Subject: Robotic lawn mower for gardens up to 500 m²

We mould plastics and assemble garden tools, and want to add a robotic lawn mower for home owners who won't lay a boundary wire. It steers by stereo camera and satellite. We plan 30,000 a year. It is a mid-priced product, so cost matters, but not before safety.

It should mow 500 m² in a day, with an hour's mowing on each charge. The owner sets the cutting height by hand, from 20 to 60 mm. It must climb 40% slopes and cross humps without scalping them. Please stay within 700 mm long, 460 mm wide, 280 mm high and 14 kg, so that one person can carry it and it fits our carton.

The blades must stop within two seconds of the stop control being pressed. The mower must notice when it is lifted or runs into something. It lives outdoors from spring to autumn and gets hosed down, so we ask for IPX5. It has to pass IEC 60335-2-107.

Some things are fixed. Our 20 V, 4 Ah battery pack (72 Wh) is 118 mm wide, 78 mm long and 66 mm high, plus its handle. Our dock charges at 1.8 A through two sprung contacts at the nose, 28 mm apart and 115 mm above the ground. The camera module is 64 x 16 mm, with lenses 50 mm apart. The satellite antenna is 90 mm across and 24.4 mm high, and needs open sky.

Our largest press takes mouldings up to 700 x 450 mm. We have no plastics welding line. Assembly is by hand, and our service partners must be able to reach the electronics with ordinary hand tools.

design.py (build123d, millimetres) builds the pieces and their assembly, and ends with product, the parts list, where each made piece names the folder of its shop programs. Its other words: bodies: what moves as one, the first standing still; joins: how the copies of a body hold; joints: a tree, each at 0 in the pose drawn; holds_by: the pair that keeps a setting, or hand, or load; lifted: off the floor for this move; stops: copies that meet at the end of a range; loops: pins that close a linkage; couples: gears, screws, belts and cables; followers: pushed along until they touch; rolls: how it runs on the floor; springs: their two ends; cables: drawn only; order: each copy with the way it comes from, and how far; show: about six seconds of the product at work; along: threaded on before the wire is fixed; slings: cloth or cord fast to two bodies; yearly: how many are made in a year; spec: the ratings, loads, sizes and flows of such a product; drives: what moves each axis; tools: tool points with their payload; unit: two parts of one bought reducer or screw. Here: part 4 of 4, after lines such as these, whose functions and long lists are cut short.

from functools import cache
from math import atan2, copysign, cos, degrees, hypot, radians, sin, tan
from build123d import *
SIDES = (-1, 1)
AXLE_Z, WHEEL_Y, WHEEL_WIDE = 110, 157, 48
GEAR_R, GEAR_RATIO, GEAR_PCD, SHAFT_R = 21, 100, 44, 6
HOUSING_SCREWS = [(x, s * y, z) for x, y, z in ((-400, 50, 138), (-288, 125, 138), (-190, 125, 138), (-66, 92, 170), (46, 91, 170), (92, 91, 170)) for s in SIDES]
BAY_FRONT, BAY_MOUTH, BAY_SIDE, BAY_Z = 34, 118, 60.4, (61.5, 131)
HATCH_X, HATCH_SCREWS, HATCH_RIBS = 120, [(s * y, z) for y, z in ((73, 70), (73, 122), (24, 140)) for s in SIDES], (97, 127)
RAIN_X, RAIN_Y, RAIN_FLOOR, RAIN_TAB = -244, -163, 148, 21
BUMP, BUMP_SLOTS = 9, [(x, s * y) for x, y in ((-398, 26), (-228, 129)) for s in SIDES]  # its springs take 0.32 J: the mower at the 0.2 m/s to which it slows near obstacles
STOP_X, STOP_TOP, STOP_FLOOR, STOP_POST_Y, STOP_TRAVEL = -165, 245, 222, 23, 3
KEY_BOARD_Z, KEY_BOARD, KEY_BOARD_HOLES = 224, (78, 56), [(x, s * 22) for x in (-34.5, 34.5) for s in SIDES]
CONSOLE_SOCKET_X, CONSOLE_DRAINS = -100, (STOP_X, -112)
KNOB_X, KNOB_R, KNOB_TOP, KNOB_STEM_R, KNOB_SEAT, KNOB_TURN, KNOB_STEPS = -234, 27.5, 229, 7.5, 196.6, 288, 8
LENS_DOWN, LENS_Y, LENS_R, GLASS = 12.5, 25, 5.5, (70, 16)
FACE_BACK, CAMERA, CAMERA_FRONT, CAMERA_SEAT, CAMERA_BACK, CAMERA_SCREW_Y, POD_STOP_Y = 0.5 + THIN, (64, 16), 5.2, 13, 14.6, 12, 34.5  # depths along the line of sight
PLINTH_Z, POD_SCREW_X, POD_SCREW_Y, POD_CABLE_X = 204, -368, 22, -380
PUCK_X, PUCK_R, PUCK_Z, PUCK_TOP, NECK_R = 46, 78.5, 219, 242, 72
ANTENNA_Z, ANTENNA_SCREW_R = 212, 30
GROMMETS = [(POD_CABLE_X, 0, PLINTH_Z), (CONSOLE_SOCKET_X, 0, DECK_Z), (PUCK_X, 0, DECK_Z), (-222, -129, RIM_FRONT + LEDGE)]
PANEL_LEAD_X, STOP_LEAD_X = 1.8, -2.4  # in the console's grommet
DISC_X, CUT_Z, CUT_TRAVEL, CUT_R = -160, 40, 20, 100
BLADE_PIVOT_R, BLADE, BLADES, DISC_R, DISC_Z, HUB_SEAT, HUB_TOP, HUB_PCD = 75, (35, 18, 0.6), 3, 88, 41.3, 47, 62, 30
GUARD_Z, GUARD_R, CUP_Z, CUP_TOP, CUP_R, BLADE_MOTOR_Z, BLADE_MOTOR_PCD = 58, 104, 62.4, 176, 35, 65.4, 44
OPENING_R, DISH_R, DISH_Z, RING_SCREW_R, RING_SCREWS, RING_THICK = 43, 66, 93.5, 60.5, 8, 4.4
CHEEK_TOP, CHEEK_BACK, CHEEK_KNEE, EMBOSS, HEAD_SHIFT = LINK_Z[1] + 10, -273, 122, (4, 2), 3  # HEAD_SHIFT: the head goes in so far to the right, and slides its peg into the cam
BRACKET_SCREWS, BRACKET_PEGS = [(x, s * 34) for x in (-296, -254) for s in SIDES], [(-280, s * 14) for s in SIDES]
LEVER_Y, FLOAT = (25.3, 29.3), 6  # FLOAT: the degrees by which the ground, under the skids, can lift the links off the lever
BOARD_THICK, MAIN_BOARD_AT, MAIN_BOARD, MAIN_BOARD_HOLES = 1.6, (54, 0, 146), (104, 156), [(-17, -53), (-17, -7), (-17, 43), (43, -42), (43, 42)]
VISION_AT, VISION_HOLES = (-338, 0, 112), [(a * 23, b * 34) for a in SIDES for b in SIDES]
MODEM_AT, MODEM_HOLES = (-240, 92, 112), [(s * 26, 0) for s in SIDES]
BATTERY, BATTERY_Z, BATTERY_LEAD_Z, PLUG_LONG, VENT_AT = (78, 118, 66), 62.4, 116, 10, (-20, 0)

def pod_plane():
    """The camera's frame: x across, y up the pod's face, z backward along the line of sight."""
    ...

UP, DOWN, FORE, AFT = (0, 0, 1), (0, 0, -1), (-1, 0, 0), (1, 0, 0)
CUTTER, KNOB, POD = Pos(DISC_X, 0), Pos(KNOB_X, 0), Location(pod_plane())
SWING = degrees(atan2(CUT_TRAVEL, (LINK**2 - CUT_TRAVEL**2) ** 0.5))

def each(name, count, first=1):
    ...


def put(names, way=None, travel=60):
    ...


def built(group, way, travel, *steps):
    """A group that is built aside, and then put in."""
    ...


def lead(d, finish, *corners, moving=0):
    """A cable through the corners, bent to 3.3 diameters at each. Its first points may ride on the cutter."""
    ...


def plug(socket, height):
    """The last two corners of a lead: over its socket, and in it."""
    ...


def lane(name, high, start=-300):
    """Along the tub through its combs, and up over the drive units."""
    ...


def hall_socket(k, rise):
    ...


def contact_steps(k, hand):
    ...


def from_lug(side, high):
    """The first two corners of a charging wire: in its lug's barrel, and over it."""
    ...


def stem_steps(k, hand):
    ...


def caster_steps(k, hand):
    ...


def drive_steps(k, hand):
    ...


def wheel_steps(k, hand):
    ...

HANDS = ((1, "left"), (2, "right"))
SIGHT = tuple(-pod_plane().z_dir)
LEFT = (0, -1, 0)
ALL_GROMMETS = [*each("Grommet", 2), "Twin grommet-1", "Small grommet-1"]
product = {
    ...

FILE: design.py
    # Rails: BAT 18 V (21 full) from the pack, 13 A peak, through the 15 A fuse F1. CHG 21 V 1.8 A from the nose plates, through a switch, a shunt and a diode:
    # the controller starts and ends the charge by that current, the pack's voltage and its thermistor. Off the dock, a bleeder keeps CHG and the plates near 0 V.
    # VM 18 V, BAT through the 16 A relay K1, whose coil runs through the stop switch's first contact; the controller reads the second, and VM, which sags under a test pulse unless K1 has welded.
    # Across K1 a 47 ohm resistor charges VM before it closes and keeps the drivers awake after it opens, and a diode takes what the motors give back to the pack.
    # So all three brake through their drivers with STOP pressed too: the disc's 26 J are gone in 0.7 s at 0.25 N m, and shorted windings stop the wheels.
    # The wheels' spring brakes are held open from BAT, at 2 W each. The controller lets them shut once the wheels stand, and they shut by themselves when the current fails.
    # +5V 2 A from the converter U2, for the vision computer, camera, modem and antenna; the on/off key or the dock starts it, and the controller holds it on or lets it go.
    # +3V3 0.3 A from U3, for controller, console and sensors.
    # Wheel motors: one driver each, limited to 3 A by a shunt, on a 10-core lead that also carries the Hall signals and the brake's current. Blade motor: three 10 milliohm half bridges and a shunt, 4.5 A rated and 7 A peak.
    # Motor current and the inertial sensor tell of knocks on flank and tail. Lift and bump Hall boards, rain pins, console and antenna each have a lead to the main board.
    # The five leads from the top lie in loops, so that it can be held 120 above the tub while they are plugged.
    # Each lead but the two charging wires has 2 to 10 cores in one sheath, and is drawn as one, without its plugs
    "cables": [
        lead(5, "red rubber", (BAY_FRONT + PLUG_LONG, 0, BATTERY_LEAD_Z), (-26, 0, BATTERY_LEAD_Z), (-26, 0, 180), *plug("battery", 180)),
        *[lead(5, "black rubber", (-6, s * 22, AXLE_Z + GEAR_R - 1), (-6, s * 22, 176), *plug(f"{hand} motor", 176)) for s, (_, hand) in zip(SIDES, HANDS)],
        lead(5, "black rubber", (DISC_X + 16, 0, BLADE_MOTOR_Z + 60), (DISC_X + 16, 0, 146), (-95, 0, 146), (-62, -34, 136), (-30, -18, 186), *plug("blade motor", 186), moving=4),
        lead(2.5, "red rubber", *from_lug(-1, 147), (-365, 54, 144), *lane("charge", 170), *plug("charge", 170)),
        lead(2.5, "black rubber", *from_lug(1, 140), (-368, 59, 138), *lane("return", 166), *plug("charge", 166)),
        lead(4, "black rubber", tuple((POD * Pos(0, -LENS_DOWN, CAMERA_BACK + 5)).position), (POD_CABLE_X, 0, 228), (POD_CABLE_X, 0, 160),
             (-366, -72, 160), (-322, -72, 158), (-314, 4, 156), (-350, 8, 154), (-350, -24, 150), (-350, -24, 121)),
        lead(4, "grey rubber", (-328, 24, 121), (-328, 24, 152), (-322, 65, 152), *lane("vision", 181), *plug("vision", 181)),
        lead(3, "grey rubber", (-240, 88, 119), (-240, 88, 160), (-310, 74, 160), (-348, 24, 160), (-348, 24, 121)),
        lead(4, "grey rubber", (CONSOLE_SOCKET_X + PANEL_LEAD_X, 0, KEY_BOARD_Z), (CONSOLE_SOCKET_X + PANEL_LEAD_X, 0, 187), (-70, -70, 190), (20, -78, 188), (99, -74, 188), *plug("console", 188)),
        lead(3, "red rubber", (STOP_X + 7, 0, 217.4), (CONSOLE_SOCKET_X + STOP_LEAD_X, 0, 217.4), (CONSOLE_SOCKET_X + STOP_LEAD_X, 0, 180), (-80, 72, 190), (-34, 72, 190), (-20, 14, 192), (30, -14, 192), *plug("stop", 186)),
        lead(4, "black rubber", (PUCK_X, 0, ANTENNA_Z), (PUCK_X, 0, 187), (8, 30, 187), (8, 74, 187), (99, 74, 187), *plug("antenna", 187)),
        lead(3, "grey rubber", *hall_socket(0, 22), *lane("left lift", 180), *plug("left lift", 178)),
        lead(3, "grey rubber", *hall_socket(1, 22), *lane("right lift", 172), *plug("right lift", 172)),
        lead(3, "grey rubber", *hall_socket(2, 20), (-365, -56, 132), *lane("bump", 184), *plug("bump", 183)),
        lead(2.5, "grey rubber", (RAIN_X, RAIN_Y + 3, 142.6), (RAIN_X, -140, 142.6), (RAIN_X, -135, 162), (*GROMMETS[3][:2], 162), (*GROMMETS[3][:2], 118), (-262, -118, 118), (-262, -84, 120), *lane("rain", 170, -235), (20, -76, 170), (70, -79, 170), *plug("rain", 170)),
    ],
    "order": [
        put("Tub-1"), put("Breather-1", DOWN), put("Battery plug-1", AFT, 100), put(each("Stem bush", 2), DOWN), put(each("Stem bush", 2, 3), UP),
        put("Charging block-1", FORE), *[step for k, hand in HANDS for step in contact_steps(k, hand)],
        *[put(each(name, 2), AFT, 15) for name in ("Charging nut", "Ring lug", "Lug washer", "Lug nut")],
        *built("bumper", DOWN, 120, put("Skirt-1"), put("Bump magnet-1", UP), put(each("Bump spring", 2), UP)),
        put(each("Skirt washer", 4), DOWN), put(each("Skirt screw", 4), DOWN),
        *[step for k, hand in HANDS for step in stem_steps(k, hand) + drive_steps(k, hand)],
        put("Detent spring-1", UP), put("Detent ball-1", UP), put("Height cam-1", UP, 100),
        {"group": "cutter head", "steps": [
            put("Motor cup-1"), put("Motor O-ring-1", UP, 150), put(["Blade motor stator-1", "Blade motor rotor-1"], UP, 150), put("Link-1", FORE, 80), put("Link-2", FORE, 80),
            put(each("Cup pin", 2), LEFT, 100), {"put": ["Lift lever-1"], "path": [[0, -11, 0], [0, 0, -120]]},
            *built("bracket", DOWN, 130, put("Link bracket-1"), put("Lift spring-1", UP, 80)), put(each("Pivot pin", 2), LEFT, 110), put(each("Pin clip", 4), DOWN, 12)]},
        {"put": ["@cutter head"], "path": [[0, HEAD_SHIFT, 0], [0, 0, 180]]},
        put(each("Bracket screw", len(BRACKET_SCREWS)), UP, 90), put("Bellows-1", DOWN, 80), put("Bellows ring-1", DOWN, 80), put(each("Ring screw", RING_SCREWS), DOWN),
        put("Blade guard-1", DOWN), put(each("Motor sleeve", 4), DOWN), put(each("Motor washer", 4), DOWN), put(each("Blade motor screw", 4), DOWN),
        put("Hub key-1", AFT, 4), put("Disc hub-1", DOWN), put("Hub washer-1", DOWN), put("Hub screw-1", DOWN),
        put(["Main board-1", "Vision computer-1", "Modem-1", *each("Hall board", 2)], UP), {"put": ["Hall board-3"], "path": [[6, 0, 0], [0, 0, 60]]},
        put(each("Board screw", len(MAIN_BOARD_HOLES + VISION_HOLES + MODEM_HOLES)) + each("Hall board screw", 6), UP),
        put("Main seal-1", UP),
        *built(
            "top", UP, 120, put("Upper housing-1"), put(ALL_GROMMETS, UP),
            *built("rain sensor", UP, 40, put("Rain cup-1"), put(each("Rain pin", 2), UP)), put(each("Rain cup screw", 2), UP),
            *built("antenna", UP, 40, put("Antenna base-1"), put("Antenna-1", UP), put(each("Antenna screw", 3), DOWN), put("Antenna O-ring-1", UP), put("Antenna cap-1", UP)),
            put(each("Antenna cap screw", 4), DOWN),
            *built(
                "console", UP, 40, put("Console-1"), put(["Stop switch-1", "Stop switch plunger-1"], DOWN), put("Stop switch nut-1", UP), put(each("Stop spring", 2), UP), put("Stop button-1", UP),
                put(each("Stop washer", 2), DOWN), put(each("Stop screw", 2), DOWN), put("Key mat-1", DOWN),
                *built("keypad", DOWN, 40, put("Console board-1"), put("Display-1", UP)), put(each("Console board screw", 4), DOWN), put("Console film-1", UP)),
            put(each("Console screw", 4), DOWN), put("Saddle-1", UP), put(each("Saddle screw", 4), DOWN), put("Hood-1", UP, 100), put(each("Hood screw", 4), DOWN),
            *built(
                "pod", UP, 80, put("Camera pod-1"),
                *built("camera", SIGHT, 40, put("Pod face-1"), put("Camera glass-1", SIGHT), put(each("Lens O-ring", 2), tuple(pod_plane().z_dir)), put("Camera-1", tuple(pod_plane().z_dir)), put(each("Camera screw", 2), tuple(pod_plane().z_dir)))),
            put(each("Pod screw", 2), DOWN), put(["Left fender-1", "Right fender-1"], UP), put(each("Fender screw", 4), UP)),
        put(each("Housing screw", len(HOUSING_SCREWS)), DOWN, 130),
        put("Knob O-ring-1", UP), put("Height knob-1", UP), put("Knob screw-1", UP),
        *built("disc", DOWN, 60, put("Cutting disc-1"), put(each("Blade insert", BLADES), UP), put(each("Blade", BLADES), DOWN), put(each("Blade screw", BLADES), DOWN)),
        put(each("Disc screw", 3), DOWN),
        *[step for k, hand in HANDS for step in caster_steps(k, hand) + wheel_steps(k, hand)],
        put("Battery-1", AFT, 120),
        *built("hatch", AFT, 60, put("Battery hatch-1"), put("Hatch gasket-1", FORE), put("Battery pad-1", FORE)), put(each("Hatch screw", len(HATCH_SCREWS)), AFT),
    ],
    "show": [
        {"move": {"height": KNOB_TURN / 2, "float": 0}, "seconds": 0.9},
        {"move": {"height": -KNOB_TURN / 4, "float": 0}, "seconds": 1},
        {"move": {"roll": 225, "disc": -1440, "float": FLOAT}, "seconds": 1.1, "steady": True},
        {"move": {"roll": 450, "disc": -2880, "float": 0}, "seconds": 1.1, "steady": True},
        {"move": {"bump": BUMP, "disc": -3240}, "seconds": 0.3, "steady": True},
        {"move": {"bump": 0, "roll": 250, "disc": -4680, "left caster.turn": 180, "right caster.turn": -180}, "seconds": 1.2},
        {"move": {"stop": STOP_TRAVEL}, "seconds": 0.4},
    ],
    "spec": {
        "grams": 12000, "volts": 18, "watts": 72, "run_hours": 1,
        "ip": 45,  # IPX5 is what is asked of the tub
        "work": [{"drive": "height", "by": "hand", "out": "lift", "travel": 2 * SWING}],
        "loads": [{"joint": f"{hand} wheel", "newton_metres": 4.5} for _, hand in HANDS],
    },
}
